**Kick-off: ion pump for electron-beam tools**

Builders of electron microscopes, analysis chambers and beam lines need a pump that holds ultra-high vacuum with no vibration, oil or cooling water. We will make a sputter ion pump with a CF160 inlet flange facing up. The plan is 200 a year.

**Performance**
- Nitrogen speed at the flange: at least 250 L/s at 2e-6 mbar.
- Pressure after bake: below 5e-11 mbar.
- Life: 40,000 h at 1e-6 mbar. Gas load is air, water and hydrogen; argon comes only from small leaks.
- Bake in place at 200 °C complete, and at 400 °C with air-side parts taken off while the pump stands in its frame. The body bears full atmosphere throughout.
- Low stray magnetic field, as electron columns stand above.

**Fit**
- At most 460 mm long, 380 mm wide and 330 mm from feet to inlet face. At most 75 kg.
- Inlet to ISO 3669, CF160: 203 mm outside, 20 holes on 181 mm.
- Frame and lifting: four M8 threads below and four above, on 281 x 177 mm, the 281 across the width. Customers lift with DIN 580 eyebolts.
- Existing controllers give up to +7 kV through a 10 kV SHV plug. The socket must be replaceable on a CF16 port.
- Separate M6 safety earth, to IEC 61010-1.
- Delivered baked, evacuated and sealed, ready for storage.

**Cost**
- Works cost aim: 4,000 euros.

**Means**
- We have machining, sheet metal, welding, brazing, clean assembly and leak testing. Regular suppliers cover castings, forgings, plastics, springs, heat treatment, plating, technical ceramics, magnets, pressings and vacuum fittings.

# The design

### What the brief asks of the body
Three demands shape the pump: enough discharge cells for the speed, a magnetic field through all of them, and a vacuum wall between cells and magnets that bears 1 bar while hot. Below 5e-11 mbar, the vacuum side has room only for metal and ceramic, copper gaskets and vented threads. The 400 °C bake means that the magnets must come off in the frame.

I choose a diode pump, with a positive anode between two earthed titanium plates. A triode handles argon better, but needs insulated cathode grids and a negative supply. The controllers are positive, and argon is only a trace here.

### How many cells
I take cells 16 mm across and 25 mm long, close packed in seven columns of nine and eight: 60 to an element. Six elements give 360 cells. At an estimated 1.64 L/s each, they pump 590 L/s. The slots beside the anodes leave about 395, and the neck passes about 1,300. At the flange that is 1/(1/395 + 1/1,300) = 303 L/s. Five elements would give 263, too close to 250 when the rate per cell is itself an estimate. At 1.25 L/s a cell, six still give about 260.

### Two rows of three pockets
Each element sits in a flat pocket, 55 mm wide and 187 mm high, with magnets on both sides. Pocket pitch is 104 mm.

- Six in one row would need 5 x 104 + 55 + 73 = 648 mm, against 460.
- Two tiers would stand over 370 mm on pocket height alone, against 330.
- Three at each end of a central chamber give 336.4 mm width and 412.6 mm length. Four in a row would need 440 mm of width.

The chamber is 306 x 200 mm in plan. The M8 pattern nearly fills it: 177 mm plus a 21 mm boss head is 198.

### One magnetic loop
The rows are magnetised in opposite directions, and a steel plate down each side joins them into one closed loop, which should keep stray field low. Giving each row its own back yoke would add about 5 kg net and block the ends, where the magnets draw out.

Cost decides the magnet. Neodymium is unsafe at the bake temperature. Samarium-cobalt would do with about 13 kg, but at many times the price. Twelve ferrite blocks, 150 x 100 x 23 mm, weigh 20 kg and stand the 200 °C bake. A row holds 138 mm of ferrite in 312 mm between the plates: 0.39 T x 138/312 = 0.17 T without leakage. I estimate 0.125 T on average in the cells with it.

The side plates are 12 mm mild steel. An estimated 3.2 mWb through the 2,260 mm² left at the nut recess is 1.4 T. A 10 mm plate would reach about 1.7 T and start to saturate.

### Magnets that come out in the frame
Each slot's blocks are bedded with heat-resistant silicone in a folded steel frame. Between pockets, two blocks make 46 mm in a gap of 49. Folded combs, welded to the body, carry the frames, and two tapped M4 holes in each frame take jack screws, which ease it in or out. Four pegs and one recessed nut hold each side plate. It goes on before the magnets and comes off after them, so that nobody fights their pull. Folded covers close the ends. Two pins inside each cover hook behind the upper comb; once two screws underneath are out, the cover slides 13 mm sideways and comes free.

### Walls that bear 1 bar hot
All the body is 304L, which welds well and is nearly non-magnetic. For clamped panels:

- Floor, 296 x 190 mm inside, 5 mm thick: 0.46 x 0.1 x 190²/5² = 66 MPa.
- Pocket face, 182 x 107 mm from the inner weld to the cap, 2.5 mm thick: 0.478 x 0.1 x 107²/2.5² = 88 MPa.

304L yields at about 90 MPa at 400 °C. A 2 mm pocket would see 137 MPa, and thicker walls would widen the magnetic gap. Plates of 10 mm all round the chamber would add 9 kg and break the 75 kg limit.

### Keeping 7 kV off the walls
Each anode stands between four alumina insulators, 11.55 mm between shoulders. Sputtered titanium would soon coat bare ceramic. So an earthed cup surrounds each insulator, and a larger live cup laps 2.45 mm over it, with 5 mm between them. Wave washers take up tolerances and keep the ceramic in compression.

The cathodes are 1.5 mm titanium grade 2, 8.5 mm from the cells. An element slides in on their edges and is held by two screws at the pocket mouth.

Bare steel ribbons join the six anodes, and a long springy riser leads to the feedthrough pin. Pockets and side plates cover the chamber's four upright walls, so the CF16 port goes into the neck. The live coupler stops 6 mm short of the port tube.

### Processes for 200 a year
This volume doesn't pay for large tools. Plates, pockets, brackets and frames are laser cut and folded, with inside radii of one thickness or more. The neck is rolled and seam welded. Flanges, bosses, studs and pegs are turned. Cells are sawn from thin tube. Only the drawn cups, 48 to a pump, and the pressed insulators, 24 to a pump, justify small tools.

Magnets, feedthrough, gaskets, plate nuts and fasteners are bought. The magnets are ground on all faces to ±0.1 mm to fit their frames.

### Shipping lid
A normal thick blank is wasted on a lid that is used once. Mine is 5 mm plate with a turned knife edge and a brazed copper tube. The pump is baked and evacuated through the tube, which is then pinched into a cold weld. A soft cap guards the edge. The M8 x 55 bolts are long enough to serve again on the customer's 22 mm flange.

### Order of assembly
1. Weld pockets, end walls, floor and side walls, with combs, lugs, bosses, studs and pegs. Weld neck, port, inlet flange and the four upper bosses to the top plate. Tap, leak test and clean both.
2. Spot weld the anodes and build the elements. Lower them into the open body, slide them into their pockets, screw them fast and wire them.
3. Weld the top on from outside, with argon inside. Fit the feedthrough and nip up its set screw through the inlet.
4. Leak test, fit gasket and blank, evacuate, bake and pinch off.
5. Fit side plates, magnet frames, covers and cap.

### Check against the brief
- **Speed, 250 L/s:** to be tested; estimate 303, or 260 with weaker cells.
- **Below 5e-11 mbar:** to be tested.
- **40,000 h:** to be tested; erosion gathers on each cell's axis. Its depth over that time must be worked out against the 1.5 mm cathodes before release.
- **200 °C complete:** materials chosen for 250 °C, except the side plates' paint, which must still be specified for it; to be tested. The vinyl cap has gone with the shipping lid by then.
- **400 °C stripped:** magnets, plates and covers come off in the frame; to be tested.
- **Atmosphere:** to be tested. The pockets see 88 MPa, well under the yield of about 170 cold, but only just under 90 at 400 °C. The top plate around the neck isn't calculated. Before release, work out its stress and the pockets' lasting set at 400 °C; whichever fails needs thicker sheet.
- **Stray field:** to be tested.
- **Size:** met, 412.6 x 336.4 x 294.8 mm against 460 x 380 x 330. The shipping tube and cap stand 53.5 mm above the inlet face.
- **Mass:** met, 67 kg against 75.
- **CF160, M8 pattern, SHV on CF16:** met: 203 mm outside with 20 holes on 181, four threads above and four below on 281 x 177, and a 10 kV jack bolted to its port. To change the socket, the pump must come off the chamber, as the set screw on its pin is reached through the inlet.
- **Eyebolts:** fit met, strength only partly shown. The 15 mm threads take the 13 mm shank. The eyebolt's 20 mm collar would overhang a plain 14 mm boss by 3 mm all round, and a slanted lift of 67 kg could then bend the shank and drop the pump. So the bosses widen to 21 mm at the end: less two chamfers of 0.5 mm, the flat is 20 mm and seats the whole collar. If two eyebolts take all the weight at 45°, each 14 mm stem bears 329 N sideways at a height of 35 mm, or about 50 MPa against 170. The weld at its foot and the 5 mm plate beneath are still to be calculated. All eight bosses are alike, to keep them one part.
- **Safety earth:** the M6 stud is there; its bond to IEC 61010-1 is to be tested. Its marking isn't in the model yet and must be added.
- **Sealed delivery:** to be tested. The blank keeps only 3.9 mm under its groove. I estimate that it hinges at 350 N per mm of seal at 250 °C, against 200 to 290 needed.
- **Volume, 200 a year:** not shown; no large tools are needed, but the hours for 72,000 cells a year must be added up.
- **Cost:** not costed; parts and hours must be priced against the 4,000 euros. Ferrite, folded sheet and the thin blank serve it.

A further service penalty stays open: worn elements mean cutting the top seam at the works. They would pass the inlet, but the outer screws would have to be worked by feel. Customers must be asked whether this, and taking the pump off to change its socket, suits them.

design.py (build123d, millimetres) builds the pieces and their assembly, and ends with product, the parts list, where each made piece names the folder of its shop programs.

FILE: design.py
"""Diode sputter ion pump, 300 L/s: six elements of 60 Penning cells in a closed magnetic loop, sealed for shipping."""
from math import radians, sin, cos, tan

from build123d import *


LENGTH, WIDTH, BOX_H, INLET_Z = 412.6, 336.4, 207.8, 294.8
BOSS_D, BOSS_H, BOSS_PATTERN = 14, 17, (281, 177)
BOSS_LIP_D, BOSS_LIP_H = 17, 2  # a lip at the foot, which is fused into the fillet
BOSS_HEAD_D, BOSS_HEAD_H = 21, 4  # inside its chamfer, a flat of 20 seats the eyebolt's whole collar
BOSS_TAP = 15  # an M8 eyebolt, DIN 580, seats with its shank of 13
TOP_Z, MID_Z = BOSS_H + BOX_H, BOSS_H + BOX_H / 2
M3, M4, M5, M6, M8 = 3, 4, 5, 6, 8
M3_CLEAR, M4_CLEAR, M6_CLEAR = 3.6, 5.5, 8
CORE, DRILL_POINT = {M3: 2.5, M4: 3.3, M5: 4.2, M8: 6.8}, 0.3
EDGE, WELD_PLAY, TUBE_PLAY, BRAZE_PLAY = 0.5, 0.7, 0.5, 0.1

# Chamber and pockets
BODY_W, BODY_L = 306, 200
WALL, BEVEL = 5, 4  # the top plate is bevelled for the closing seam, to a root face of 1
WALL_H, END_WALL_W = BOX_H - 2 * WALL, BODY_W - 2 * WALL
POCKET_W, POCKET_H, POCKET_L, POCKET_T = 55, 187, 109.5, 2.5
POCKETS, POCKET_PITCH = 3, 104  # a row of pockets at each end
MOUTH_Y = BODY_L / 2 - WALL
NECK_D, PORT_D, PORT_L = 152.4, 18, 37
NECK_T, NECK_SOCKET, PORT_T, PORT_SOCKET = 3, 12, 1, 4
PORT_Y, PORT_Z = -112.5, INLET_Z - 48.7
PORT_HOLE_Z = PORT_Z - TOP_Z + TUBE_PLAY / 2  # the tube lies on the bottom of its hole

# ISO 3669 knife-edge flanges: CF160 at the inlet, CF16 at the feedthrough. With the faces shut, each knife is 0.35 deep in its gasket.
CF160 = dict(d=203, t=22, holes=20, hole=8.4, circle=181, start=9, recess=171.4, knife=166.1, gasket_bore=152.6)
CF16 = dict(d=34, t=7.5, holes=6, hole=4.4, circle=27, start=30, recess=21.4, knife=18.3, gasket_bore=16)
KNIFE_DEPTH, KNIFE_ANGLE, KNIFE_BACK, FLOOR_DEPTH = 0.65, 20, 0.3, 1.2
KNIFE_SLOPE = tan(radians(KNIFE_ANGLE))
ROOT_W = 0.55  # the grooving tool leaves a relief of its own width at the foot of the flank
GASKET_T, GASKET_PLAY = 2, 0.15
LEAK_W, LEAK_DEPTH = 1.5, 2.5
NECK_L = INLET_Z - CF160["t"] + NECK_SOCKET - TOP_Z
BLANK_T, BOLT_L, PORT_SCREW_L, WASHER_T = 5, 55, 20, 1.6
BLANK_LAND, BLANK_GROOVE = 146, 1.1  # the blank's groove only just clears the gasket, and leaves 3.9 to carry the bolts' load
SCREW_L, SET_SCREW_L, LOW_SCREW_L, COVER_SCREW_L, COVER_WASHER_T = 6, 4, 5, 8, 0.8
WAVE_T, WAVE_GAP = 0.5, 0.7  # wave washers pressed flat, and half flat
BOLT_SPAN = CF160["circle"] * sin(radians(CF160["start"]))
PLATE_NUT, COLLAR_D, COLLAR_H = (42, 13, 3), 10.5, 1.5

# Pinch-off tube and its cap: sections as (height, half thickness, half width)
PINCH_D, PINCH_T, PINCH_ROUND = 16, 1.5, 31
PINCH_OUTSIDE = [(PINCH_ROUND, PINCH_D / 2, PINCH_D / 2), (39, 5.5, 9.5), (45, 1.6, 12)]
PINCH_INSIDE = [(z, thickness - PINCH_T, width - PINCH_T) for z, thickness, width in PINCH_OUTSIDE]
PINCH_WELD = [PINCH_OUTSIDE[-1], (49, 0.15, 12.5)]  # the jaws thin both walls to a cold-welded feather edge
CAP_GRIP = 0.5
CAP_OUTSIDE = [(24.5, 9.7, 9.7), (31, 9.6, 9.9), (41, 8.2, 11.6), (47, 6.7, 14.3), (50, 5.2, 14), (52, 3, 7.5), (53.5, 1, 1.5)]

# Side plates, magnets and covers. Flux runs toward +x through one row and back through the other, and the side plates close the loop.
# 46 of ferrite (0.39 T) in each slot of 49 gives 0.125 T in the cells on average; the plates carry up to 1.4 T.
SIDE_L, SIDE_H, SIDE_T, SIDE_R = 408.5, 203, 12, 2
RECESS_D, RECESS_DEPTH, JIG_PATTERN = 18, 8, (306, 140)
SIDE_X = WIDTH / 2 - SIDE_T
STUD_D, STUD_SEAT, STUD_L, RELIEF_D, RELIEF_W = 12, SIDE_X - BODY_W / 2, 15, 4.6, 2
PEG_D, PEG_L, PEG_HOLE, PEG_DEPTH, PEG_PATTERN = 8, 8, 9, 6, (170, 160)  # four pegs seat and carry each side plate
EARTH_X, EARTH_W, EARTH_H = 150, 24, 15  # the earth stud points out under the right side plate
MAGNET_L, MAGNET_H, MAGNET_T, MAGNET_PLAY = 100, 150, 23, 0.8
SLOTS_X = [MAGNET_T / 2 - SIDE_X, -POCKET_PITCH / 2, POCKET_PITCH / 2, SIDE_X - MAGNET_T / 2]  # one block at each side plate, two between pockets
CARRIER_W, CARRIER_T, CARRIER_PLAY = 16, 1, 1.6  # carrier and keeper frame the blocks of a slot, and draw out with them
CARRIER_L, CARRIER_H = MAGNET_L + MAGNET_PLAY / 2 + CARRIER_T, MAGNET_H + MAGNET_PLAY + 2 * CARRIER_T
KEEPER_L, KEEPER_T, KEEPER_SLOT, PULLER_SPAN = 200, 2, (4, 4), 191
LEDGE_L, LEDGE_T, LEDGE_HOLE_Z = 102, 3, 10
LEDGE_Z, KEEPER_Y = (CARRIER_H + CARRIER_PLAY) / 2, BODY_L / 2 + LEDGE_L
COVER_W, COVER_LEG, COVER_T, COVER_R = 323, 105.5, 1.2, 1.5
POST_D, POST_TAP, COVER_POST_Y = 10, 7.5, 185  # a spanner reaches the cover's screws from the end, under the standing pump
COVER_POST_H = (BOX_H - POCKET_H) / 2 - COVER_T
COVER_PIN_D, REST_Y = 5, 115  # pins on the pockets prop the cover's legs
GATE_W, GATE_H, LATCH_SHIFT = 8, 10, 13  # two pins under the cover's top pass gates in the ledge, and slide sideways behind it
LATCH_Y = KEEPER_Y - LEDGE_T - EDGE - COVER_PIN_D / 2

# Pumping element: an anode at +7 kV on four shielded insulators, between two earthed titanium plates.
# At 2e-6 mbar the 360 cells pump 590 L/s of nitrogen; the slots beside the anodes leave 395, and the neck (1300 L/s) 300 at the flange.
CELL_D, CELL_T, CELL_L, COLUMNS, ROWS = 16, 0.5, 25, 7, 9  # close packed, so every second column is a cell short
CELLS = [(column, level) for column in range(COLUMNS) for level in range(1 - ROWS + column % 2, ROWS, 2)]  # levels in half cells
COLUMN_PITCH = CELL_D * cos(radians(30))
SHEET_T, ELEMENT_PLAY, ELEMENT_L, ELEMENT_Y = 1.5, 1.5, 100, 147
SEAM_ROOM = 2  # the element runs on its cathodes' edges, with the brackets clear of the pocket's weld roots
CATHODE_H = POCKET_H - 2 * POCKET_T - ELEMENT_PLAY
ELEMENT_H = CATHODE_H - 2 * SEAM_ROOM
STRAP_W, STRAP_LEG, STRAP_H = 16, 97, ROWS * CELL_D + 2 * SHEET_T
STRAP_Y = ((COLUMNS - 1) * COLUMN_PITCH + CELL_D) / 2 + SHEET_T
BRACKET_W, BRACKET_LEG, BRACKET_HOLE_Z = 42, 13, 8.5
CATHODE_PATTERN = (80, ELEMENT_H - 2 * BRACKET_HOLE_Z)
TONGUE_W, RETAINER_X, RETAINER_Y, RETAINER_T = 12, 36, 82, 4  # each bracket is screwed to a lug beside the pocket's mouth
SHIELD_D, SHIELD_H, SHIELD_T, SHIELD_R = 12, 7, 0.5, 1.5
ANODE_SHIELD_D, ANODE_SHIELD_H = 23, 8  # this live cup laps over the earthed one, 5 off it, so no titanium reaches the ceramic
INSULATOR_D, INSULATOR_PITCH, SPIGOT_D, SPIGOT_L, SPIGOT_HOLE = 8, 4 * COLUMN_PITCH, 4.6, 3, 5
INSULATOR_L = (ELEMENT_H - STRAP_H) / 2 - SHEET_T - WAVE_GAP - 2 * SHIELD_T  # a wave washer keeps each one pressed on the anode

# Bare high-voltage conductors: pin, coupler, riser, anode links, cross link, tabs. The current returns through the body and the socket shell.
TAB_W, TAB_T, TAB_LEG, TAB_Z, TAB_END_Y, TAB_HOLES_Y = 10, 3, 20, 30, 57, (61, 71)
TAB_L = ELEMENT_Y - STRAP_Y - TAB_END_Y
RIBBON_W, RIBBON_T = 9, 1
BUS_Z = MID_Z - ELEMENT_PLAY / 2 + TAB_Z
COUPLER_FLATS, COUPLER_L, COUPLER_Y, COUPLER_TAP, COUPLER_MOUTH, GRUB_Z = 10, 18, -48, 6.5, 5, 13.5
RISER_Z = BUS_Z + RIBBON_T
RISER_FOOT, RISER_H = TAB_HOLES_Y[0] - COUPLER_Y + RIBBON_W / 2, PORT_Z - RISER_Z + RIBBON_W / 2

# Bought feedthrough, heights from its sealing face: a 10 kV SHV jack on a CF16 flange, which takes the controller's 10 kV SHV cable plug
SHELL_D, SHELL_COLLAR, SHELL_STEP, NOSE_D, NOSE_BORE, SHELL_TOP = 11, 13, 20, 9.7, 8.3, 29.5
LUG_D, LUG_SPAN, LUG_Z = 2, 11, 25.5
CERAMIC_NOSE, CERAMIC_MOUTH, CERAMIC_TOP = 4.6, 2.4, 29
SOCKET_FLOOR, CERAMIC_D, CERAMIC_FOOT = 10, 7, -40
PIN_D, PIN_FOOT, CONTACT_D, CONTACT_TOP = 2.4, -54, 1.3, 19


def plate(width, length, t, r=0):
    with BuildPart() as part:
        with BuildSketch():
            RectangleRounded(width, length, r) if r else Rectangle(width, length)
        extrude(amount=t)
    return part.part


def tube(d, bore, length):
    with BuildPart() as part:
        with BuildSketch():
            Circle(d / 2)
            if bore:
                Circle(bore / 2, mode=Mode.SUBTRACT)
        extrude(amount=length)
    return part.part


def turned(*profile):
    """A solid about z from its corners: (diameter, height) or (diameter, height, radius)."""
    with BuildPart() as part:
        with BuildSketch(Plane.XZ) as section:
            Polygon(*[(d / 2, z) for d, z, *_ in profile], align=None)
            for d, z, r in [corner for corner in profile if len(corner) == 3]:
                fillet(section.vertices().sort_by_distance((d / 2, z))[0], r)
        revolve(axis=Axis.Z)
    return part.part


def channel(width, leg, length, t, r):
    """Sheet folded to a U along y, its web on z = 0."""
    with BuildPart() as part:
        with BuildSketch(Plane.XZ):
            with Locations((0, leg)):
                RectangleRounded(width, 2 * leg, r + t)
                RectangleRounded(width - 2 * t, 2 * (leg - t), r, mode=Mode.SUBTRACT)
                Rectangle(width, leg, align=(Align.CENTER, Align.MIN), mode=Mode.SUBTRACT)
        extrude(amount=length / 2, both=True)
    return part.part


def angle(foot, leg, width, t):
    """Strip folded to an L: the foot runs from x = 0, the leg rises at its far end."""
    with BuildPart() as part:
        add(channel(2 * foot, leg, width, t, t))
        split(bisect_by=Plane.YZ)
    return part.part


def lofted(sections):
    with BuildPart() as part:
        for z, half_thickness, half_width in sections:
            with BuildSketch(Plane.XY.offset(z)):
                Ellipse(half_width, half_thickness, rotation=90)
        loft()
    return part.part


def flank_depth(cf, d):
    return KNIFE_DEPTH + (d - cf["knife"]) / 2 * KNIFE_SLOPE


def flank_diameter(cf, depth):
    return cf["knife"] + 2 * (depth - KNIFE_DEPTH) / KNIFE_SLOPE


def knife_edge(cf):
    """Gasket recess of a flange that seals on z = 0, from the face inward."""
    wall, foot = cf["recess"], cf["recess"] - 2 * ROOT_W
    return [(wall, 0), (wall, flank_depth(cf, wall)), (foot, flank_depth(cf, wall)), (foot, flank_depth(cf, foot)),
            (cf["knife"], KNIFE_DEPTH), (cf["knife"] - 2 * KNIFE_BACK, FLOOR_DEPTH)]


def bolt_circle(cf):
    return PolarLocations(cf["circle"] / 2, cf["holes"], cf["start"])


def flange(cf, hole, bore, socket=0, socket_depth=0):
    d, t = cf["d"], cf["t"]
    with BuildPart() as part:
        add(turned(*knife_edge(cf), (bore, FLOOR_DEPTH), (bore, t), (d - 2 * EDGE, t), (d, t - EDGE), (d, EDGE), (d - 2 * EDGE, 0)))
        with Locations((0, 0, t)):
            if socket:
                Hole(socket / 2, socket_depth)
            with bolt_circle(cf):
                Hole(hole / 2)
    return part.part


def gasket(cf):
    """Copper ring as clamped, with the bite of a knife edge in each side."""
    d, half = cf["recess"] - GASKET_PLAY, GASKET_T / 2
    bite = half - KNIFE_DEPTH
    side = [(cf["gasket_bore"], half), (cf["knife"] - 2 * KNIFE_BACK * bite / (FLOOR_DEPTH - KNIFE_DEPTH), half),
            (cf["knife"], KNIFE_DEPTH), (flank_diameter(cf, half), half), (d, half)]
    return turned(*side, *[(x, -z) for x, z in reversed(side)])


def post(d, height, thread, tap_depth):
    with BuildPart() as part:
        add(tube(d, CORE[thread], height))
        chamfer(part.faces().sort_by(Axis.Z)[-1].outer_wire().edges(), EDGE)
        with Locations((0, 0, height)):
            Hole(thread / 2, tap_depth)
    return part.part


def link(span, width, t, hole):
    with BuildPart() as part:
        with BuildSketch():
            SlotCenterToCenter(span, width)
            with GridLocations(span, 0, 2, 1):
                Circle(hole / 2, mode=Mode.SUBTRACT)
        extrude(amount=t)
    return part.part


def make_floor_plate():
    return plate(BODY_W, BODY_L, WALL)


def make_top_plate():
    with BuildPart() as part:
        add(make_floor_plate())
        chamfer(part.faces().sort_by(Axis.Z)[0].edges(), BEVEL)
        Hole(NECK_D / 2 - NECK_T)
    return part.part


def make_side_wall():
    return plate(BODY_L, WALL_H, WALL)


def make_end_wall():
    with BuildPart() as part:
        with BuildSketch():
            Rectangle(END_WALL_W, WALL_H)
            with Locations((0, WELD_PLAY / 2)), GridLocations(POCKET_PITCH, 0, POCKETS, 1):  # each pocket stands on its window's sill
                RectangleRounded(POCKET_W + WELD_PLAY, POCKET_H + WELD_PLAY, 2 * POCKET_T, mode=Mode.SUBTRACT)
        extrude(amount=WALL)
    return part.part


def make_pocket_half():
    return channel(POCKET_H, POCKET_W / 2, POCKET_L, POCKET_T, POCKET_T)


def make_pocket_cap():
    """It lies flush inside the pocket's end: it sets the pocket's width, and no bead stands in the magnets' way."""
    return plate(POCKET_W - 2 * POCKET_T, POCKET_H - 2 * POCKET_T - WELD_PLAY, POCKET_T, POCKET_T)


def make_magnet_ledge():
    """A comb: its fingers carry the magnets of a row, and hold the pockets at their pitch."""
    leg = SIDE_H / 2 - LEDGE_Z
    with BuildPart() as part:
        add(angle(LEDGE_L, leg, BODY_W, LEDGE_T))
        with BuildSketch(Plane.YZ):
            with Locations((0, -LEDGE_Z)), GridLocations(POCKET_PITCH, 0, POCKETS, 1):
                Rectangle(POCKET_W + WELD_PLAY, POCKET_H)
            with Locations((LATCH_SHIFT, leg - GATE_H / 2)), GridLocations(POCKET_PITCH, 0, 2, 1):
                Rectangle(GATE_W, GATE_H)
            with Locations(*[(x, LEDGE_HOLE_Z) for x in SLOTS_X]):
                Circle(M3 / 2)
        extrude(amount=LEDGE_L, mode=Mode.SUBTRACT)
    return part.part


def make_magnet_carrier():
    return channel(CARRIER_H, CARRIER_L, CARRIER_W, CARRIER_T, CARRIER_T)


def make_magnet_keeper():
    with BuildPart() as part:
        with BuildSketch():
            RectangleRounded(KEEPER_L, CARRIER_W, KEEPER_T)
            with GridLocations(2 * (LEDGE_Z + LEDGE_HOLE_Z), 0, 2, 1):
                SlotCenterToCenter(*KEEPER_SLOT, mode=Mode.SUBTRACT)
        extrude(amount=KEEPER_T)
        with GridLocations(PULLER_SPAN, 0, 2, 1):  # two long jack screws bear on the ledges, and ease the magnets in and out
            Hole(M4 / 2)
    return part.part


def make_neck():
    with BuildPart() as part:
        add(tube(NECK_D, NECK_D - 2 * NECK_T, NECK_L))
        with BuildSketch(Plane.XZ), Locations((0, PORT_HOLE_Z)):
            Circle((PORT_D + TUBE_PLAY) / 2)
        extrude(amount=NECK_D, mode=Mode.SUBTRACT)
    return part.part


def make_inlet_flange():
    with BuildPart() as part:
        add(flange(CF160, CF160["hole"], NECK_D - 2 * NECK_T, NECK_D + WELD_PLAY, NECK_SOCKET))
        with BuildSketch(), PolarLocations((CF160["d"] + CF160["recess"]) / 4, 2, 90):  # leak-test grooves
            SlotCenterToCenter((CF160["d"] - CF160["recess"]) / 2, LEAK_W)
        extrude(amount=LEAK_DEPTH, mode=Mode.SUBTRACT)
    return part.part


def make_port_tube():
    return tube(PORT_D, PORT_D - 2 * PORT_T, PORT_L)


def make_port_flange():
    return flange(CF16, M4, PORT_D - 2 * PORT_T, PORT_D + TUBE_PLAY, PORT_SOCKET)


def make_boss():
    with BuildPart() as part:
        add(turned((CORE[M8], 0), (BOSS_LIP_D, 0), (BOSS_LIP_D, EDGE), (BOSS_D, BOSS_LIP_H),
                   (BOSS_D, BOSS_H - BOSS_HEAD_H - (BOSS_HEAD_D - BOSS_D) / 2), (BOSS_HEAD_D, BOSS_H - BOSS_HEAD_H),
                   (BOSS_HEAD_D, BOSS_H - EDGE), (BOSS_HEAD_D - 2 * EDGE, BOSS_H), (CORE[M8], BOSS_H)))
        with Locations((0, 0, BOSS_H)):
            Hole(M8 / 2, BOSS_TAP)
    return part.part


def make_cover_post():
    return post(POST_D, COVER_POST_H, M4, POST_TAP)


def make_cover_pin():
    return tube(COVER_PIN_D, 0, COVER_POST_H)


def make_retainer_lug():
    with BuildPart() as part:
        with BuildSketch(), Locations((0, -TONGUE_W / 2)):
            Rectangle(TONGUE_W, MOUTH_Y - RETAINER_Y + TONGUE_W / 2, align=(Align.CENTER, Align.MIN))
        extrude(amount=RETAINER_T)
        Hole(M4 / 2)
    return part.part


def make_earth_tab():
    return plate(EARTH_W, EARTH_H, WALL)


def make_stud():
    return turned((0, 0), (STUD_D, 0), (STUD_D, STUD_SEAT), (RELIEF_D, STUD_SEAT), (RELIEF_D, STUD_SEAT + RELIEF_W),
                  (M6, STUD_SEAT + RELIEF_W), (M6, STUD_L - EDGE), (M6 - 2 * EDGE, STUD_L), (0, STUD_L))


def make_plate_peg():
    return turned((0, 0), (STUD_D, 0), (STUD_D, STUD_SEAT), (PEG_D, STUD_SEAT), (PEG_D, PEG_L - EDGE), (PEG_D - 2 * EDGE, PEG_L), (0, PEG_L))


def make_anode_cell():
    return tube(CELL_D, CELL_D - 2 * CELL_T, CELL_L)


def make_anode_strap():
    with BuildPart() as part:
        add(channel(STRAP_H, STRAP_LEG, STRAP_W, SHEET_T, SHEET_T))
        with BuildSketch(Plane.YZ), Locations((0, STRAP_Y)), GridLocations(0, INSULATOR_PITCH, 1, 2):
            Circle(SPIGOT_HOLE / 2)
        extrude(amount=STRAP_H, both=True, mode=Mode.SUBTRACT)
    return part.part


def make_anode_tab():
    with BuildPart() as part:
        add(angle(TAB_L, TAB_LEG, TAB_W, TAB_T))
        with Locations(*[(y - TAB_END_Y, 0) for y in TAB_HOLES_Y]):
            Hole(M3 / 2)
    return part.part


def make_insulator():
    end = [(0, -SPIGOT_L), (SPIGOT_D - EDGE, -SPIGOT_L), (SPIGOT_D, EDGE / 2 - SPIGOT_L), (SPIGOT_D, 0), (INSULATOR_D - EDGE, 0), (INSULATOR_D, EDGE / 2)]
    return turned(*end, *[(d, INSULATOR_L - z) for d, z in reversed(end)])


def cup(d, height):
    with BuildPart() as part:
        add(tube(d, 0, height))
        fillet(part.edges().sort_by(Axis.Z)[0], SHIELD_R + SHIELD_T)
        offset(amount=-SHIELD_T, openings=part.faces().sort_by(Axis.Z)[-1])
        Hole(SPIGOT_HOLE / 2)
    return part.part


def make_sputter_shield():
    return cup(SHIELD_D, SHIELD_H)


def make_anode_shield():
    return cup(ANODE_SHIELD_D, ANODE_SHIELD_H)


def make_element_bracket():
    with BuildPart() as part:
        add(channel(BRACKET_W, BRACKET_LEG, ELEMENT_L, SHEET_T, SHEET_T))
        with BuildSketch():  # the tongue turns aside, so that a key comes straight down on its screw
            SlotCenterPoint((0, -ELEMENT_L / 2), (0, RETAINER_Y - ELEMENT_Y), TONGUE_W)
            with Locations((RETAINER_X / 2, RETAINER_Y - ELEMENT_Y)):
                SlotCenterToCenter(RETAINER_X, TONGUE_W)
            with Locations((RETAINER_X, RETAINER_Y - ELEMENT_Y)):
                Circle(M4_CLEAR / 2, mode=Mode.SUBTRACT)
        extrude(amount=SHEET_T)
        with GridLocations(0, INSULATOR_PITCH, 1, 2):
            Hole(SPIGOT_HOLE / 2)
        with BuildSketch(Plane.YZ), Locations((0, BRACKET_HOLE_Z)), GridLocations(CATHODE_PATTERN[0], 0, 2, 1):
            Circle(M3 / 2)
        extrude(amount=BRACKET_W, both=True, mode=Mode.SUBTRACT)
    return part.part


def make_cathode():
    with BuildPart() as part:
        add(plate(ELEMENT_L, CATHODE_H, SHEET_T, 2 * SHEET_T))
        with GridLocations(*CATHODE_PATTERN, 2, 2):
            Hole(M3_CLEAR / 2)
    return part.part


def make_anode_link():
    return link(POCKET_PITCH, RIBBON_W, RIBBON_T, M3_CLEAR)


def make_cross_link():
    return link(sum(TAB_HOLES_Y), RIBBON_W, RIBBON_T, M3_CLEAR)


def make_riser():
    """Its two long legs give at about 1 N a mm, so that the weldment's error and growth don't load the pin."""
    with BuildPart() as part:
        add(angle(RISER_FOOT, RISER_H, RIBBON_W, RIBBON_T))
        with Locations((RIBBON_W / 2, 0)):
            Hole(M3_CLEAR / 2)
        with BuildSketch(Plane.YZ), Locations((0, PORT_Z - RISER_Z)):
            Circle(M3_CLEAR / 2)
        extrude(amount=RISER_FOOT, mode=Mode.SUBTRACT)
    return part.part


def make_pin_coupler():
    with BuildPart() as part:
        with BuildSketch():  # a spanner holds it while the set screw is nipped up
            RegularPolygon(COUPLER_FLATS / 2, 6, major_radius=False)
        extrude(amount=COUPLER_L)
        with Locations((0, 0, COUPLER_L)):  # takes the pin and vents the thread
            CounterSinkHole(CORE[M3] / 2, COUPLER_MOUTH / 2, counter_sink_angle=90)
        Hole(M3 / 2, COUPLER_TAP)
        with BuildSketch(Plane.XZ), Locations((0, GRUB_Z)):
            Circle(M3 / 2)
        extrude(amount=COUPLER_FLATS, both=True, mode=Mode.SUBTRACT)
    return part.part


def make_blank_flange():
    bore, d, wall, knife = PINCH_D + BRAZE_PLAY, CF160["d"], CF160["recess"], CF160["knife"]
    with BuildPart() as part:
        add(turned((wall, 0), (wall, BLANK_GROOVE), (flank_diameter(CF160, BLANK_GROOVE), BLANK_GROOVE), (knife, KNIFE_DEPTH),
                   (knife - 2 * KNIFE_BACK, BLANK_GROOVE), (BLANK_LAND + 2 * BLANK_GROOVE / KNIFE_SLOPE, BLANK_GROOVE), (BLANK_LAND, 0),
                   (bore, 0), (bore, BLANK_T), (d, BLANK_T), (d, 0)))
        with bolt_circle(CF160):
            Hole(CF160["hole"] / 2)
    return part.part


def make_pinch_tube():
    with BuildPart() as part:
        add(lofted(PINCH_OUTSIDE))
        add(lofted(PINCH_INSIDE), mode=Mode.SUBTRACT)
        add(lofted(PINCH_WELD))
        add(tube(PINCH_D, PINCH_D - 2 * PINCH_T, PINCH_ROUND))
    return part.part


def make_side_plate():
    with BuildPart() as part:
        add(plate(SIDE_L, SIDE_H, SIDE_T, SIDE_R))
        chamfer(part.faces().sort_by(Axis.Z)[-1].edges(), EDGE)
        with GridLocations(*PEG_PATTERN, 2, 2):
            add(turned((0, 0), (PEG_HOLE, 0), (PEG_HOLE, PEG_DEPTH), (0, PEG_DEPTH + DRILL_POINT * PEG_HOLE)), mode=Mode.SUBTRACT)
        with Locations((0, 0, SIDE_T)):
            CounterBoreHole(M6_CLEAR / 2, RECESS_D / 2, RECESS_DEPTH)
            with GridLocations(*JIG_PATTERN, 2, 2):  # for handles; the plate goes on before the magnets, and comes off after them
                Hole(M5 / 2)
    return part.part


def make_end_cover():
    with BuildPart() as part:
        add(channel(BOX_H, COVER_LEG, COVER_W, COVER_T, COVER_R))
        with BuildSketch(Plane.YZ), Locations((0, LENGTH / 2 - COVER_POST_Y)), GridLocations(2 * POCKET_PITCH, 0, 2, 1):
            Circle(M4_CLEAR / 2)  # in the lower leg
        extrude(amount=BOX_H, mode=Mode.SUBTRACT)
    return part.part


# Bought parts
def make_feedthrough_flange():
    seat = CF16["t"]
    with BuildPart() as part:
        add(flange(CF16, CF16["hole"], CERAMIC_D))
        add(turned((CERAMIC_D, seat), (SHELL_COLLAR, seat), (SHELL_COLLAR, seat + 2 * EDGE), (SHELL_D, seat + 2 * EDGE),
                   (SHELL_D, SHELL_STEP), (NOSE_D, SHELL_STEP + EDGE), (NOSE_D, SHELL_TOP), (CERAMIC_D, SHELL_TOP)))
        with Locations(Pos(Z=LUG_Z) * Rot(Y=90)):
            Cylinder(LUG_D / 2, LUG_SPAN)
        with Locations((0, 0, SHELL_TOP)):
            Hole(NOSE_BORE / 2, SHELL_TOP - SOCKET_FLOOR)
    return part.part


def make_feedthrough_ceramic():
    return turned((CERAMIC_MOUTH, CERAMIC_FOOT), (CERAMIC_D, CERAMIC_FOOT), (CERAMIC_D, SOCKET_FLOOR), (CERAMIC_NOSE, SOCKET_FLOOR),
                  (CERAMIC_NOSE, CERAMIC_TOP), (CERAMIC_MOUTH, CERAMIC_TOP))


def make_feedthrough_pin():
    return turned((0, PIN_FOOT), (PIN_D, PIN_FOOT, EDGE), (PIN_D, SOCKET_FLOOR), (CONTACT_D, SOCKET_FLOOR), (CONTACT_D, CONTACT_TOP, EDGE), (0, CONTACT_TOP))


def make_tube_cap():
    with BuildPart() as part:
        add(lofted(CAP_OUTSIDE))
        add(tube(PINCH_D - CAP_GRIP, 0, PINCH_ROUND), mode=Mode.SUBTRACT)
        add(lofted(PINCH_OUTSIDE), mode=Mode.SUBTRACT)
        add(lofted(PINCH_WELD), mode=Mode.SUBTRACT)
    return part.part


def make_magnet():
    with BuildPart() as part:
        Box(MAGNET_T, MAGNET_L, MAGNET_H)
        chamfer(part.edges().filter_by(Axis.X), CARRIER_T)
    return part.part


def make_plate_nut():
    with BuildPart() as part:
        add(plate(*PLATE_NUT, 1))
        with GridLocations(BOLT_SPAN, 0, 2, 1):
            add(tube(COLLAR_D, 0, PLATE_NUT[2] + COLLAR_H))
            Hole(M8 / 2)
    return part.part


def twelve_point_head(flats, height, collar_d, collar_t):
    with BuildPart() as part:
        with BuildSketch(), PolarLocations(0, 2, angular_range=60):
            RegularPolygon(flats / 2, 6, major_radius=False)
        extrude(amount=height)
        add(tube(collar_d, 0, collar_t))
    return part.part


def hexagon(flats, height, bore=0):
    with BuildPart() as part:
        with BuildSketch():
            RegularPolygon(flats / 2, 6, major_radius=False)
        extrude(amount=height)
        add(turned((bore, 0), (flats, 0), (1.2 * flats, 0.06 * flats), (1.2 * flats, height - 0.06 * flats), (flats, height), (bore, height)),
            mode=Mode.INTERSECT)
    return part.part


def screw(d, length, head, key=0):
    with BuildPart() as part:
        add(head)
        if key:
            with BuildSketch(part.faces().sort_by(Axis.Z)[-1]):
                RegularPolygon(key / 2, 6, major_radius=False)
            extrude(amount=-key / 2, mode=Mode.SUBTRACT)
        add(turned((0, 0), (d, 0), (d, EDGE - length), (d - 2 * EDGE, -length), (0, -length)))
    return part.part


def make_set_screw():
    with BuildPart() as part:
        add(turned((0, 0), (M3, 0), (M3, 0.35 - SET_SCREW_L), (2.3, -SET_SCREW_L), (0, -SET_SCREW_L)))
        with BuildSketch():
            RegularPolygon(0.75, 6, major_radius=False)
        extrude(amount=-1.5, mode=Mode.SUBTRACT)
    return part.part


def button_head(d, height):
    with BuildPart() as part:
        add(tube(d, 0, height))
        fillet(part.edges().sort_by(Axis.Z)[-1], 0.85 * height)
    return part.part


def make_m3_screw():
    return screw(M3, SCREW_L, button_head(5.7, 1.65), 2)


def make_m4_screw():
    return screw(M4, SCREW_L, button_head(7.6, 2.2), 2.5)


def make_low_screw():
    return screw(M3, LOW_SCREW_L, tube(6, 0, 0.8), 1.5)


def make_cover_screw():
    return screw(M4, COVER_SCREW_L, hexagon(7, 2.8))


def make_port_screw():
    return screw(M4, PORT_SCREW_L, twelve_point_head(5, 4.5, 7, 1.2))


def make_flange_bolt():
    return screw(M8, BOLT_L, hexagon(13, 5.3))


def make_flange_washer():
    return tube(15, 8.4, WASHER_T)


def make_stud_washer():
    return tube(12, 6.4, WASHER_T)


def make_cover_washer():
    return tube(9, 4.3, COVER_WASHER_T)


def make_link_washer():
    return tube(7, 3.2, WAVE_T)


def make_retainer_washer():
    return tube(9, 4.3, WAVE_T)


def make_insulator_washer():
    return tube(10, 5.3, WAVE_T)


def make_earth_washer():
    return tube(12, 6.4, WAVE_T)


def make_stud_nut():
    return hexagon(10, 5.2, M6)


def make_inlet_gasket():
    return gasket(CF160)


def make_port_gasket():
    return gasket(CF16)


if __name__ == "__main__":
    # Frames: FACE_X and FACE_Y stand a flat piece upright, its thickness toward +x or -y
    FACE_X, FACE_Y, FLIP = Plane.YZ.location, Plane.XZ.location, Rot(Y=180)
    both, up_down = [Rot(), Rot(Z=180)], [Rot(), FLIP]
    halves = [Pos(Z=MID_Z) * turn for turn in both]
    pockets = [half * at for half in halves for at in GridLocations(POCKET_PITCH, 0, POCKETS, 1)]
    elements = [pocket * Pos(0, ELEMENT_Y, -ELEMENT_PLAY / 2) for pocket in pockets]
    brackets = [element * flip * Pos(Z=-ELEMENT_H / 2) for element in elements for flip in up_down]
    tongues = [bracket * Pos(RETAINER_X, RETAINER_Y - ELEMENT_Y, SHEET_T / 2) * up_down[i % 2] * Pos(Z=SHEET_T / 2) for i, bracket in enumerate(brackets)]
    shields = [bracket * Pos(Z=SHEET_T + WAVE_GAP) * at for bracket in brackets for at in GridLocations(0, INSULATOR_PITCH, 1, 2)]
    cathodes = [element * turn * Pos(X=BRACKET_W / 2) * FACE_X for element in elements for turn in both]
    cells = [element * Pos(-CELL_L / 2, (column - COLUMNS // 2) * COLUMN_PITCH, level * CELL_D / 2) * FACE_X for element in elements for column, level in CELLS]
    ledges = [half * flip * Pos(0, BODY_L / 2, LEDGE_Z) * Rot(Z=90) for half in halves for flip in up_down]
    keepers = [half * Pos(x, KEEPER_Y, -CARRIER_PLAY / 2) for half in halves for x in SLOTS_X]
    blocks = [(slot, x) for slot in range(len(keepers)) for x in ((-MAGNET_T / 2, MAGNET_T / 2) if slot % 4 in (1, 2) else (0,))]
    pocket_backs = [half * Pos(X=x) * flip * Pos(Z=POCKET_H / 2) for half in halves for x in (-POCKET_PITCH, POCKET_PITCH) for flip in up_down]
    cover_posts = [back * Pos(Y=COVER_POST_Y) for back in pocket_backs[1::2]]
    latches = [half * Pos(0, LATCH_Y, POCKET_H / 2) * at for half in halves for at in GridLocations(POCKET_PITCH, 0, 2, 1)]
    links = [turn * Pos(s * POCKET_PITCH / 2, y, BUS_Z) for turn in both for s, y in zip((-1, 1), TAB_HOLES_Y)]
    link_screws = [turn * Pos(column * POCKET_PITCH, TAB_HOLES_Y[hole], BUS_Z + layers * RIBBON_T) for turn, stacks in zip(both[::-1], ((2, 1, 1, 1), (1, 1, 2, 2)))
                   for (column, hole), layers in zip(((-1, 0), (0, 1), (1, 1), (0, 0)), stacks)]
    nut_seats = [half * Pos(X=WIDTH / 2 - RECESS_DEPTH) * FACE_X for half in halves]
    earth = Pos(EARTH_X, 0, BOSS_H - EARTH_H / 2) * FACE_X
    inlet, port = Pos(Z=INLET_Z), Pos(0, PORT_Y, PORT_Z) * FACE_Y
    coupler = Pos(0, COUPLER_Y, PORT_Z) * FACE_Y
    link_screws.append(coupler * FLIP * Pos(Z=RIBBON_T))
    plate_nuts = PolarLocations(CF160["circle"] / 2 * cos(radians(CF160["start"])), CF160["holes"] // 2)

    def copies(piece, places):
        return [place * piece for place in places]

    assembly = Compound(children=[
        Pos(Z=BOSS_H) * make_floor_plate(),  # Floor plate-1
        Pos(Z=TOP_Z - WALL) * make_top_plate(),  # Top plate-1
        *copies(make_side_wall(), [half * Pos(X=END_WALL_W / 2) * FACE_X for half in halves]),  # Side wall
        *copies(make_end_wall(), [half * Pos(Y=BODY_L / 2) * FACE_Y for half in halves]),  # End wall
        *copies(make_pocket_half(), [p * Pos(Y=MOUTH_Y + POCKET_L / 2) * turn * Pos(X=-POCKET_W / 2) * Rot(Y=90) for p in pockets for turn in both]),  # Pocket half
        *copies(make_pocket_cap(), [p * Pos(Y=MOUTH_Y + POCKET_L) * FACE_Y for p in pockets]),  # Pocket cap
        *copies(make_magnet_ledge(), ledges),  # Magnet ledge
        *copies(make_cover_post(), cover_posts),  # Cover post
        *copies(make_cover_pin(), [back * Pos(Y=REST_Y) for back in pocket_backs] + latches),  # Cover pin
        *copies(make_retainer_lug(), [tongue * Pos(Z=-SHEET_T - RETAINER_T) for tongue in tongues]),  # Retainer lug
        earth * Pos(Z=-WALL) * make_earth_tab(),  # Earth tab-1
        *copies(make_boss(), [halves[0] * flip * Pos(Z=BOX_H / 2) * at for flip in up_down for at in GridLocations(*BOSS_PATTERN, 2, 2)]),  # Boss
        *copies(make_stud(), [half * Pos(X=BODY_W / 2) * FACE_X for half in halves] + [earth]),  # Stud
        *copies(make_plate_peg(), [half * Pos(X=BODY_W / 2) * FACE_X * at for half in halves for at in GridLocations(*PEG_PATTERN, 2, 2)]),  # Plate peg
        Pos(Z=TOP_Z) * make_neck(),  # Neck-1
        inlet * FLIP * make_inlet_flange(),  # Inlet flange-1
        port * FLIP * Pos(Z=CF16["t"] - PORT_SOCKET) * make_port_tube(),  # Port tube-1
        port * FLIP * make_port_flange(),  # Port flange-1
        *copies(make_anode_cell(), cells),  # Anode cell
        *copies(make_anode_strap(), [e * Pos(Y=-STRAP_Y) * Rot(-90, 0, 90) for e in elements]),  # Anode strap
        *copies(make_anode_tab(), [e * Pos(0, TAB_END_Y - ELEMENT_Y, TAB_Z) * FLIP * Rot(Z=90) for e in elements]),  # Anode tab
        *copies(make_element_bracket(), brackets),  # Element bracket
        *copies(make_insulator_washer(), [shield * Pos(Z=-WAVE_GAP) for shield in shields]),  # Insulator washer
        *copies(make_sputter_shield(), shields),  # Sputter shield
        *copies(make_insulator(), [shield * Pos(Z=SHIELD_T) for shield in shields]),  # Insulator
        *copies(make_anode_shield(), [shield * Pos(Z=INSULATOR_L + 2 * SHIELD_T) * FLIP for shield in shields]),  # Anode shield
        *copies(make_cathode(), cathodes),  # Cathode
        *copies(make_low_screw(), [cathode * Pos(Z=SHEET_T) * at for cathode in cathodes for at in GridLocations(*CATHODE_PATTERN, 2, 2)]),  # Cathode screw
        *copies(make_retainer_washer(), tongues),  # Retainer washer
        *copies(make_m4_screw(), [tongue * Pos(Z=WAVE_T) for tongue in tongues]),  # Retainer screw
        *copies(make_anode_link(), links),  # Anode link
        Pos(POCKET_PITCH, (TAB_HOLES_Y[1] - TAB_HOLES_Y[0]) / 2, RISER_Z) * Rot(Z=90) * make_cross_link(),  # Cross link-1
        Pos(0, TAB_HOLES_Y[0] + RIBBON_W / 2, RISER_Z) * Rot(Z=-90) * make_riser(),  # Riser-1
        *copies(make_link_washer(), link_screws),  # Link washer
        *copies(make_m3_screw(), [at * Pos(Z=WAVE_T) for at in link_screws]),  # Link screw
        coupler * make_pin_coupler(),  # Pin coupler-1
        Pos(0, COUPLER_Y - GRUB_Z, PORT_Z + PIN_D / 2 + SET_SCREW_L) * make_set_screw(),  # Set screw-1
        port * make_port_gasket(),  # Port gasket-1
        port * make_feedthrough_flange(),  # Feedthrough flange-1
        port * make_feedthrough_ceramic(),  # Feedthrough ceramic-1
        port * make_feedthrough_pin(),  # Feedthrough pin-1
        *copies(make_port_screw(), [port * Pos(Z=CF16["t"]) * at for at in bolt_circle(CF16)]),  # Port screw
        inlet * make_inlet_gasket(),  # Inlet gasket-1
        inlet * make_blank_flange(),  # Blank flange-1
        inlet * make_pinch_tube(),  # Pinch tube-1
        inlet * make_tube_cap(),  # Tube cap-1
        *copies(make_flange_washer(), [inlet * Pos(Z=BLANK_T) * at for at in bolt_circle(CF160)]),  # Flange washer
        *copies(make_flange_bolt(), [inlet * Pos(Z=BLANK_T + WASHER_T) * at for at in bolt_circle(CF160)]),  # Flange bolt
        *copies(make_plate_nut(), [inlet * Pos(Z=-CF160["t"]) * at * FLIP * Rot(Z=90) for at in plate_nuts]),  # Plate nut
        *copies(make_magnet(), [keepers[slot] * Pos(x, -(MAGNET_L + MAGNET_PLAY) / 2, -MAGNET_PLAY / 2) for slot, x in blocks]),  # Magnet
        *copies(make_magnet_carrier(), [keeper * Pos(Y=-CARRIER_L) * Rot(-90, 0, 90) for keeper in keepers]),  # Magnet carrier
        *copies(make_magnet_keeper(), [keeper * Rot(-90, 0, 90) for keeper in keepers]),  # Magnet keeper
        *copies(make_low_screw(), [ledge * Pos(LEDGE_L + KEEPER_T, x, LEDGE_HOLE_Z) * FACE_X for ledge in ledges for x in SLOTS_X]),  # Keeper screw
        *copies(make_side_plate(), [half * Pos(X=SIDE_X) * FACE_X for half in halves]),  # Side plate
        *copies(make_stud_washer(), nut_seats + [earth * Pos(Z=STUD_SEAT + i * WASHER_T) for i in (0, 1)]),  # Stud washer
        earth * Pos(Z=STUD_SEAT + 2 * WASHER_T) * make_earth_washer(),  # Earth washer-1
        *copies(make_stud_nut(), [seat * Pos(Z=WASHER_T) for seat in nut_seats] + [earth * Pos(Z=STUD_SEAT + 2 * WASHER_T + WAVE_T)]),  # Stud nut
        *copies(make_end_cover(), [half * Pos(Y=LENGTH / 2) * Rot(90, 0, -90) for half in halves]),  # End cover
        *copies(make_cover_washer(), [at * Pos(Z=COVER_POST_H + COVER_T) for at in cover_posts]),  # Cover washer
        *copies(make_cover_screw(), [at * Pos(Z=COVER_POST_H + COVER_T + COVER_WASHER_T) for at in cover_posts]),  # Cover screw
    ])

    UP, DOWN, RIGHT, LEFT, BACK, FRONT = [0, 0, 1], [0, 0, -1], [1, 0, 0], [-1, 0, 0], [0, 1, 0], [0, -1, 0]

    def names(piece, count, batch=0):
        return [f"{piece}-{batch * count + i + 1}" for i in range(count)]

    def put(what, way=UP, travel=30):
        return {"put": [what] if isinstance(what, str) else what, "from": way, "travel": travel}

    def lead_in(what, *moves):
        return {"put": [what], "path": list(moves)}

    def made(material, finish, *pieces, **more):
        return {piece: {"folder": piece.lower().replace(" ", "_"), "material": material, "finish": finish, **more} for piece in pieces}

    def bought(name, material="stainless steel 304", finish="stainless steel", **more):
        return {"bought": name, "material": material, "finish": finish, **more}

    def shank(d, pitch, length):
        return [{"male": True, "d": d, "pitch": pitch, "from": [0, 0, 0], "to": [0, 0, -length]}]

    def join(kind, these, those):
        return [[a, b, kind] for a in these for b in those]

    # Body and top are TIG welded in jigs from the vacuum side, tapped, leak tested and cleaned apart. The pockets' seams and caps and the neck's
    # long seam are welded right through from outside, and dressed flush there. The top goes on over the wired elements: its bevelled seam is
    # welded right through with argon inside. The pinch-off tube is silver brazed by torch, while a chill ring keeps the blank's knife edge cold.
    side_walls, end_walls = names("Side wall", 2), names("End wall", 2)
    seats = [names("Stud", 1, side) + names("Plate peg", 4, side) for side in (0, 1)]  # a jig holds their shoulders in one plane
    joins = [*join("weld", ["Floor plate-1", "Top plate-1"], side_walls + end_walls), *join("weld", side_walls, end_walls),
             *join("weld", names("Boss", 4) + ["Neck-1"], ["Top plate-1"]),
             *join("weld", names("Boss", 4, 1) + ["Earth tab-1"], ["Floor plate-1"]), ["Stud-3", "Earth tab-1", "weld"],
             *join("weld", ["Inlet flange-1", "Port tube-1"], ["Neck-1"]), ["Port flange-1", "Port tube-1", "weld"],
             ["Pinch tube-1", "Blank flange-1", "solder"], ["Tube cap-1", "Pinch tube-1", "press"],
             *join("magnet", ["Magnet-6", "Magnet-7"], ["Side plate-1"]), *join("magnet", ["Magnet-1", "Magnet-12"], ["Side plate-2"]),
             *[[f"Magnet-{n}", f"Magnet-{n + 1}", "magnet"] for n in (2, 4, 8, 10)]]
    ways = [(BACK, FRONT, RIGHT, LEFT), (FRONT, BACK, LEFT, RIGHT)]
    pocket_steps, element_steps, magnet_steps, cover_steps = [], [], [], []
    for row, (outward, inward, right, left) in enumerate(ways):
        cover, pins = f"End cover-{row + 1}", names("Cover pin", 2, 4 + row)  # stud welded, which leaves the cover's face unmarked
        joins += [*join("weld", seats[row], [side_walls[row]]), *join("weld", pins, [cover]),
                  *join("weld", names("Magnet ledge", 2, row) + names("Retainer lug", 6, row), [end_walls[row]])]
        for slot in range(4 * row, 4 * row + 4):
            frame = [f"Magnet carrier-{slot + 1}", f"Magnet keeper-{slot + 1}"]
            magnets = [f"Magnet-{k + 1}" for k, block in enumerate(blocks) if block[0] == slot]
            joins += [[*frame, "weld"], *join("glue", magnets, frame[:1])]  # bedded in silicone that bears 300 C; the packs come out for a hotter bake
            loading = [put(magnet, right, 2 * MAGNET_T) for magnet in magnets]
            magnet_steps += [{"group": f"pack {slot + 1}", "steps": [put(frame[0]), put(frame[1], outward), *loading]}, put(f"@pack {slot + 1}", outward, POCKET_L)]
        magnet_steps.append(put(names("Keeper screw", 8, row), outward))
        cover_steps += [{"group": f"cover {row + 1}", "steps": [put(cover), put(pins, DOWN)]},
                        lead_in(f"@cover {row + 1}", [left[0] * LATCH_SHIFT, 0, 0], [0, outward[1] * POCKET_L, 0])]
    for k, i in enumerate((0, 2, 3, 5)):
        joins += join("weld", names("Cover pin", 2, k) + names("Cover post", 1, k), names("Pocket half", 2, i))
    for i in range(len(pockets)):
        n, row = i + 1, i // POCKETS
        outward, inward, right, left = ways[row]
        shells = names("Pocket half", 2, i)
        joins += [[*shells, "weld"], *join("weld", shells, [f"Pocket cap-{n}", end_walls[row], *names("Magnet ledge", 2, row)])]
        pocket_steps += [{"group": f"pocket {n}", "steps": [put(shells[0]), put(f"Pocket cap-{n}", outward), put(shells[1], right)]}, put(f"@pocket {n}", outward)]
        # Each cell is spot welded to those of the next column, and the outer ones to the strap, in a fixture that squeezes the thin tubes to size
        anode, strap = dict(zip(CELLS, names("Anode cell", len(CELLS), i))), f"Anode strap-{n}"
        joins += [[cell, anode[column + 1, level + step], "weld"] for (column, level), cell in anode.items() for step in (-1, 1) if (column + 1, level + step) in anode]
        joins += join("weld", [cell for (column, level), cell in anode.items() if column == 0 or abs(level) == ROWS - 1] + [f"Anode tab-{n}"], [strap])
        diagonals = [[cell for (column, level), cell in anode.items() if 3 * column + level == d] for d in sorted({3 * column + level for column, level in CELLS})]
        lower, upper, screws = 2 * i, 2 * i + 1, names("Cathode screw", 8, i)
        stack = ["Insulator washer", "Sputter shield", "Insulator", "Anode shield"]
        element_steps += [
            {"group": f"anode {n}", "steps": [put(strap), put(f"Anode tab-{n}", inward), *[put(diagonal, right) for diagonal in diagonals]]},
            {"group": f"element {n}", "steps": [
                put(names("Element bracket", 1, lower)), *[put(names(piece, 2, lower)) for piece in stack], put(f"@anode {n}"),
                *[put(names(piece, 2, upper)) for piece in reversed(stack)], put(names("Element bracket", 1, upper)),
                put(names("Cathode", 1, lower), right), put(screws[:4], right), put(names("Cathode", 1, upper), left), put(screws[4:], left)]},
            lead_in(f"@element {n}", [0, inward[1] * POCKET_L, 0], [0, 0, BOX_H])]
    feedthrough = "ion pump feedthrough, 10 kV SHV jack on CF16 flange, pin 2.4, bakeable to 450 C"
    low_screw = bought(f"ultra-low head socket screw M3x{LOW_SCREW_L}", grams=0.4, threads=shank(M3, 0.5, LOW_SCREW_L))

    product = {
        "name": "Sputter ion pump 300 L/s with CF160 flange",
        "yearly": 200,
        "pieces": {
            **made("stainless steel 304L", "stainless steel", "Floor plate", "Top plate", "Side wall", "End wall", "Pocket half", "Pocket cap",
                   "Magnet ledge", "Magnet carrier", "Magnet keeper", "Cover post", "Cover pin", "Retainer lug", "Earth tab", "Boss", "Stud", "Plate peg",
                   "Neck", "Inlet flange", "Port tube", "Port flange", "Anode cell", "Anode strap", "Anode tab", "Element bracket", "Sputter shield",
                   "Anode shield", "Anode link", "Cross link", "Riser", "Pin coupler", "Blank flange", "End cover"),
            **made("titanium grade 2", "titanium", "Cathode"),
            **made("ceramic Al2O3", "white ceramic", "Insulator"),
            **made("mild steel S235", "#262829 paint", "Side plate"),
            **made("copper OFHC", "copper", "Pinch tube", set=True),
            "Inlet gasket": bought("CF160 copper gasket ISO 3669", "copper OFHC", "copper", grams=85),
            "Port gasket": bought("CF16 copper gasket ISO 3669", "copper OFHC", "copper", grams=3),
            "Feedthrough flange": bought(feedthrough, "stainless steel 304L", grams=48),
            "Feedthrough ceramic": bought(feedthrough, "ceramic Al2O3", "white ceramic", grams=7),
            "Feedthrough pin": bought(feedthrough, "nickel alloy Kovar", "nickel", grams=2),
            "Cathode screw": low_screw, "Keeper screw": low_screw, "Set screw": bought("ISO4026 M3x4"), "Flange bolt": bought(f"ISO4017 M8x{BOLT_L}"),
            "Link screw": bought("ISO7380 M3x6"), "Link washer": bought("DIN137 M3"), "Retainer screw": bought("ISO7380 M4x6"), "Retainer washer": bought("DIN137 M4"),
            "Insulator washer": bought("DIN137 M5"), "Earth washer": bought("DIN137 M6"),
            "Cover screw": bought(f"ISO4017 M4x{COVER_SCREW_L}"), "Cover washer": bought("ISO7089 M4"),
            "Stud washer": bought("ISO7089 M6"), "Stud nut": bought("ISO4032 M6"), "Flange washer": bought("small washer ISO 7092 M8", grams=1.5),
            "Port screw": bought(f"12-point flange screw M4x{PORT_SCREW_L}", grams=3, threads=shank(M4, 0.7, PORT_SCREW_L)),
            "Plate nut": bought("CF160 plate nut 2 x M8, silver plated", grams=11, threads=[
                {"male": False, "d": M8, "pitch": 1.25, "from": [x, 0, 0], "to": [x, 0, PLATE_NUT[2] + COLLAR_H]} for x in (-BOLT_SPAN / 2, BOLT_SPAN / 2)]),
            "Magnet": bought(f"ferrite magnet block Y30BH {MAGNET_H} x {MAGNET_L} x {MAGNET_T}, all faces ground to +-0.1", "ferrite magnet", "dark grey ceramic", grams=1690),
            "Tube cap": bought("dipped soft vinyl cap 16 x 28", "TPE", "black plastic", grams=4)},
        "bodies": {"pump": []},
        "joins": joins,
        "order": [
            put("Floor plate-1"), put(names("Boss", 4, 1) + ["Earth tab-1"], DOWN), put("Stud-3", RIGHT), put(end_walls), *pocket_steps,
            put(names("Cover pin", 8)[::2]), put(names("Cover pin", 8)[1::2] + names("Cover post", 4), DOWN),
            put(names("Magnet ledge", 4)[::2]), put(names("Magnet ledge", 4)[1::2], DOWN),
            put("Side wall-1", RIGHT), put("Side wall-2", LEFT), put(seats[0], RIGHT), put(seats[1], LEFT),
            put(names("Retainer lug", 6), FRONT), put(names("Retainer lug", 6, 1), BACK),
            *element_steps, put(names("Retainer washer", 12), UP, BOX_H), put(names("Retainer screw", 12), UP, BOX_H),
            {"group": "riser", "steps": [put("Riser-1"), put("Pin coupler-1", FRONT), put("Link washer-9", BACK), put("Link screw-9", BACK)]},
            *[put(what, UP, BOX_H) for what in (names("Anode link", 4), "Cross link-1", names("Link washer", 7), names("Link screw", 7),
                                                "@riser", "Link washer-8", "Link screw-8")],
            {"group": "top", "steps": [put("Neck-1"), put("Port tube-1", FRONT), put("Port flange-1", FRONT), put("Inlet flange-1"),
                                       put("Top plate-1", DOWN), put(names("Boss", 4))]}, put("@top", UP, NECK_L),
            put("Port gasket-1", FRONT), put(["Feedthrough flange-1", "Feedthrough ceramic-1", "Feedthrough pin-1"], FRONT, 60),
            put(names("Port screw", 6), FRONT, 50), put("Set screw-1", UP, NECK_L),
            put("Inlet gasket-1"), {"group": "blank", "steps": [put("Blank flange-1"), put("Pinch tube-1")]}, put("@blank"),
            put(names("Flange washer", 20)), *[put(nut, at.position.normalized(), BODY_L) for nut, at in zip(names("Plate nut", 10), plate_nuts)],
            put(names("Flange bolt", 20), UP, BOLT_L + 5),  # the tube is still open here: the pump is baked through it, then it is pinched off
            put("Side plate-1", RIGHT), put("Stud washer-1", RIGHT), put("Stud nut-1", RIGHT),  # stud nuts to 2.5 N m
            put("Side plate-2", LEFT), put("Stud washer-2", LEFT), put("Stud nut-2", LEFT),
            *[put(what, RIGHT) for what in ("Stud washer-3", "Stud washer-4", "Earth washer-1", "Stud nut-3")],
            *magnet_steps, *cover_steps, put(names("Cover washer", 4), DOWN, 10), put(names("Cover screw", 4), DOWN, 10), put("Tube cap-1")],
        "fills": [{"in": "Floor plate-1", "of": "vacuum", "litres": 17}],
        # Direct current from a separate, current-limited controller; 20 W at 1e-6 mbar. The tube cap comes off before a bake.
        "spec": {"size": [WIDTH, LENGTH, None], "grams": 67000, "volts": 7000, "watts": 20, "mbar": 1e-11, "bake_c": 250,
                 "vacuum": ["Floor plate-1", "Top plate-1", "Neck-1", *side_walls, *end_walls, *names("Pocket half", 12), *names("Pocket cap", 6),
                            "Inlet flange-1", "Inlet gasket-1", "Blank flange-1", "Pinch tube-1", "Port tube-1", "Port flange-1", "Port gasket-1",
                            "Feedthrough flange-1", "Feedthrough ceramic-1", "Feedthrough pin-1"],
                 # There is no outlet: each flow ends in an element, which binds the gas. In flows and loads the 1 bar presses from outside
                 "flows": [{"of": "vacuum", "bar": 1, "in": [NECK_D / 4, 0, INLET_Z - WALL], "out": element.position + (0, 0, CELL_D / 2)} for element in elements],
                 "loads": [{"in": wall, "bar": 1} for wall in ("Neck-1", "Floor plate-1", "Pocket half-1", "Blank flange-1")],
                 "mates": [["Inlet flange-1", "CF160 flange", [0, 0, INLET_Z], UP], ["Port flange-1", "CF16 flange", [0, PORT_Y, PORT_Z], FRONT],
                           ["Feedthrough flange-1", "CF16 flange", [0, PORT_Y, PORT_Z], BACK],
                           ["Feedthrough flange-1", "SHV 10 kV jack", [0, PORT_Y - SHELL_TOP, PORT_Z], FRONT], *[[boss, "M8"] for boss in names("Boss", 8)]]},
    }
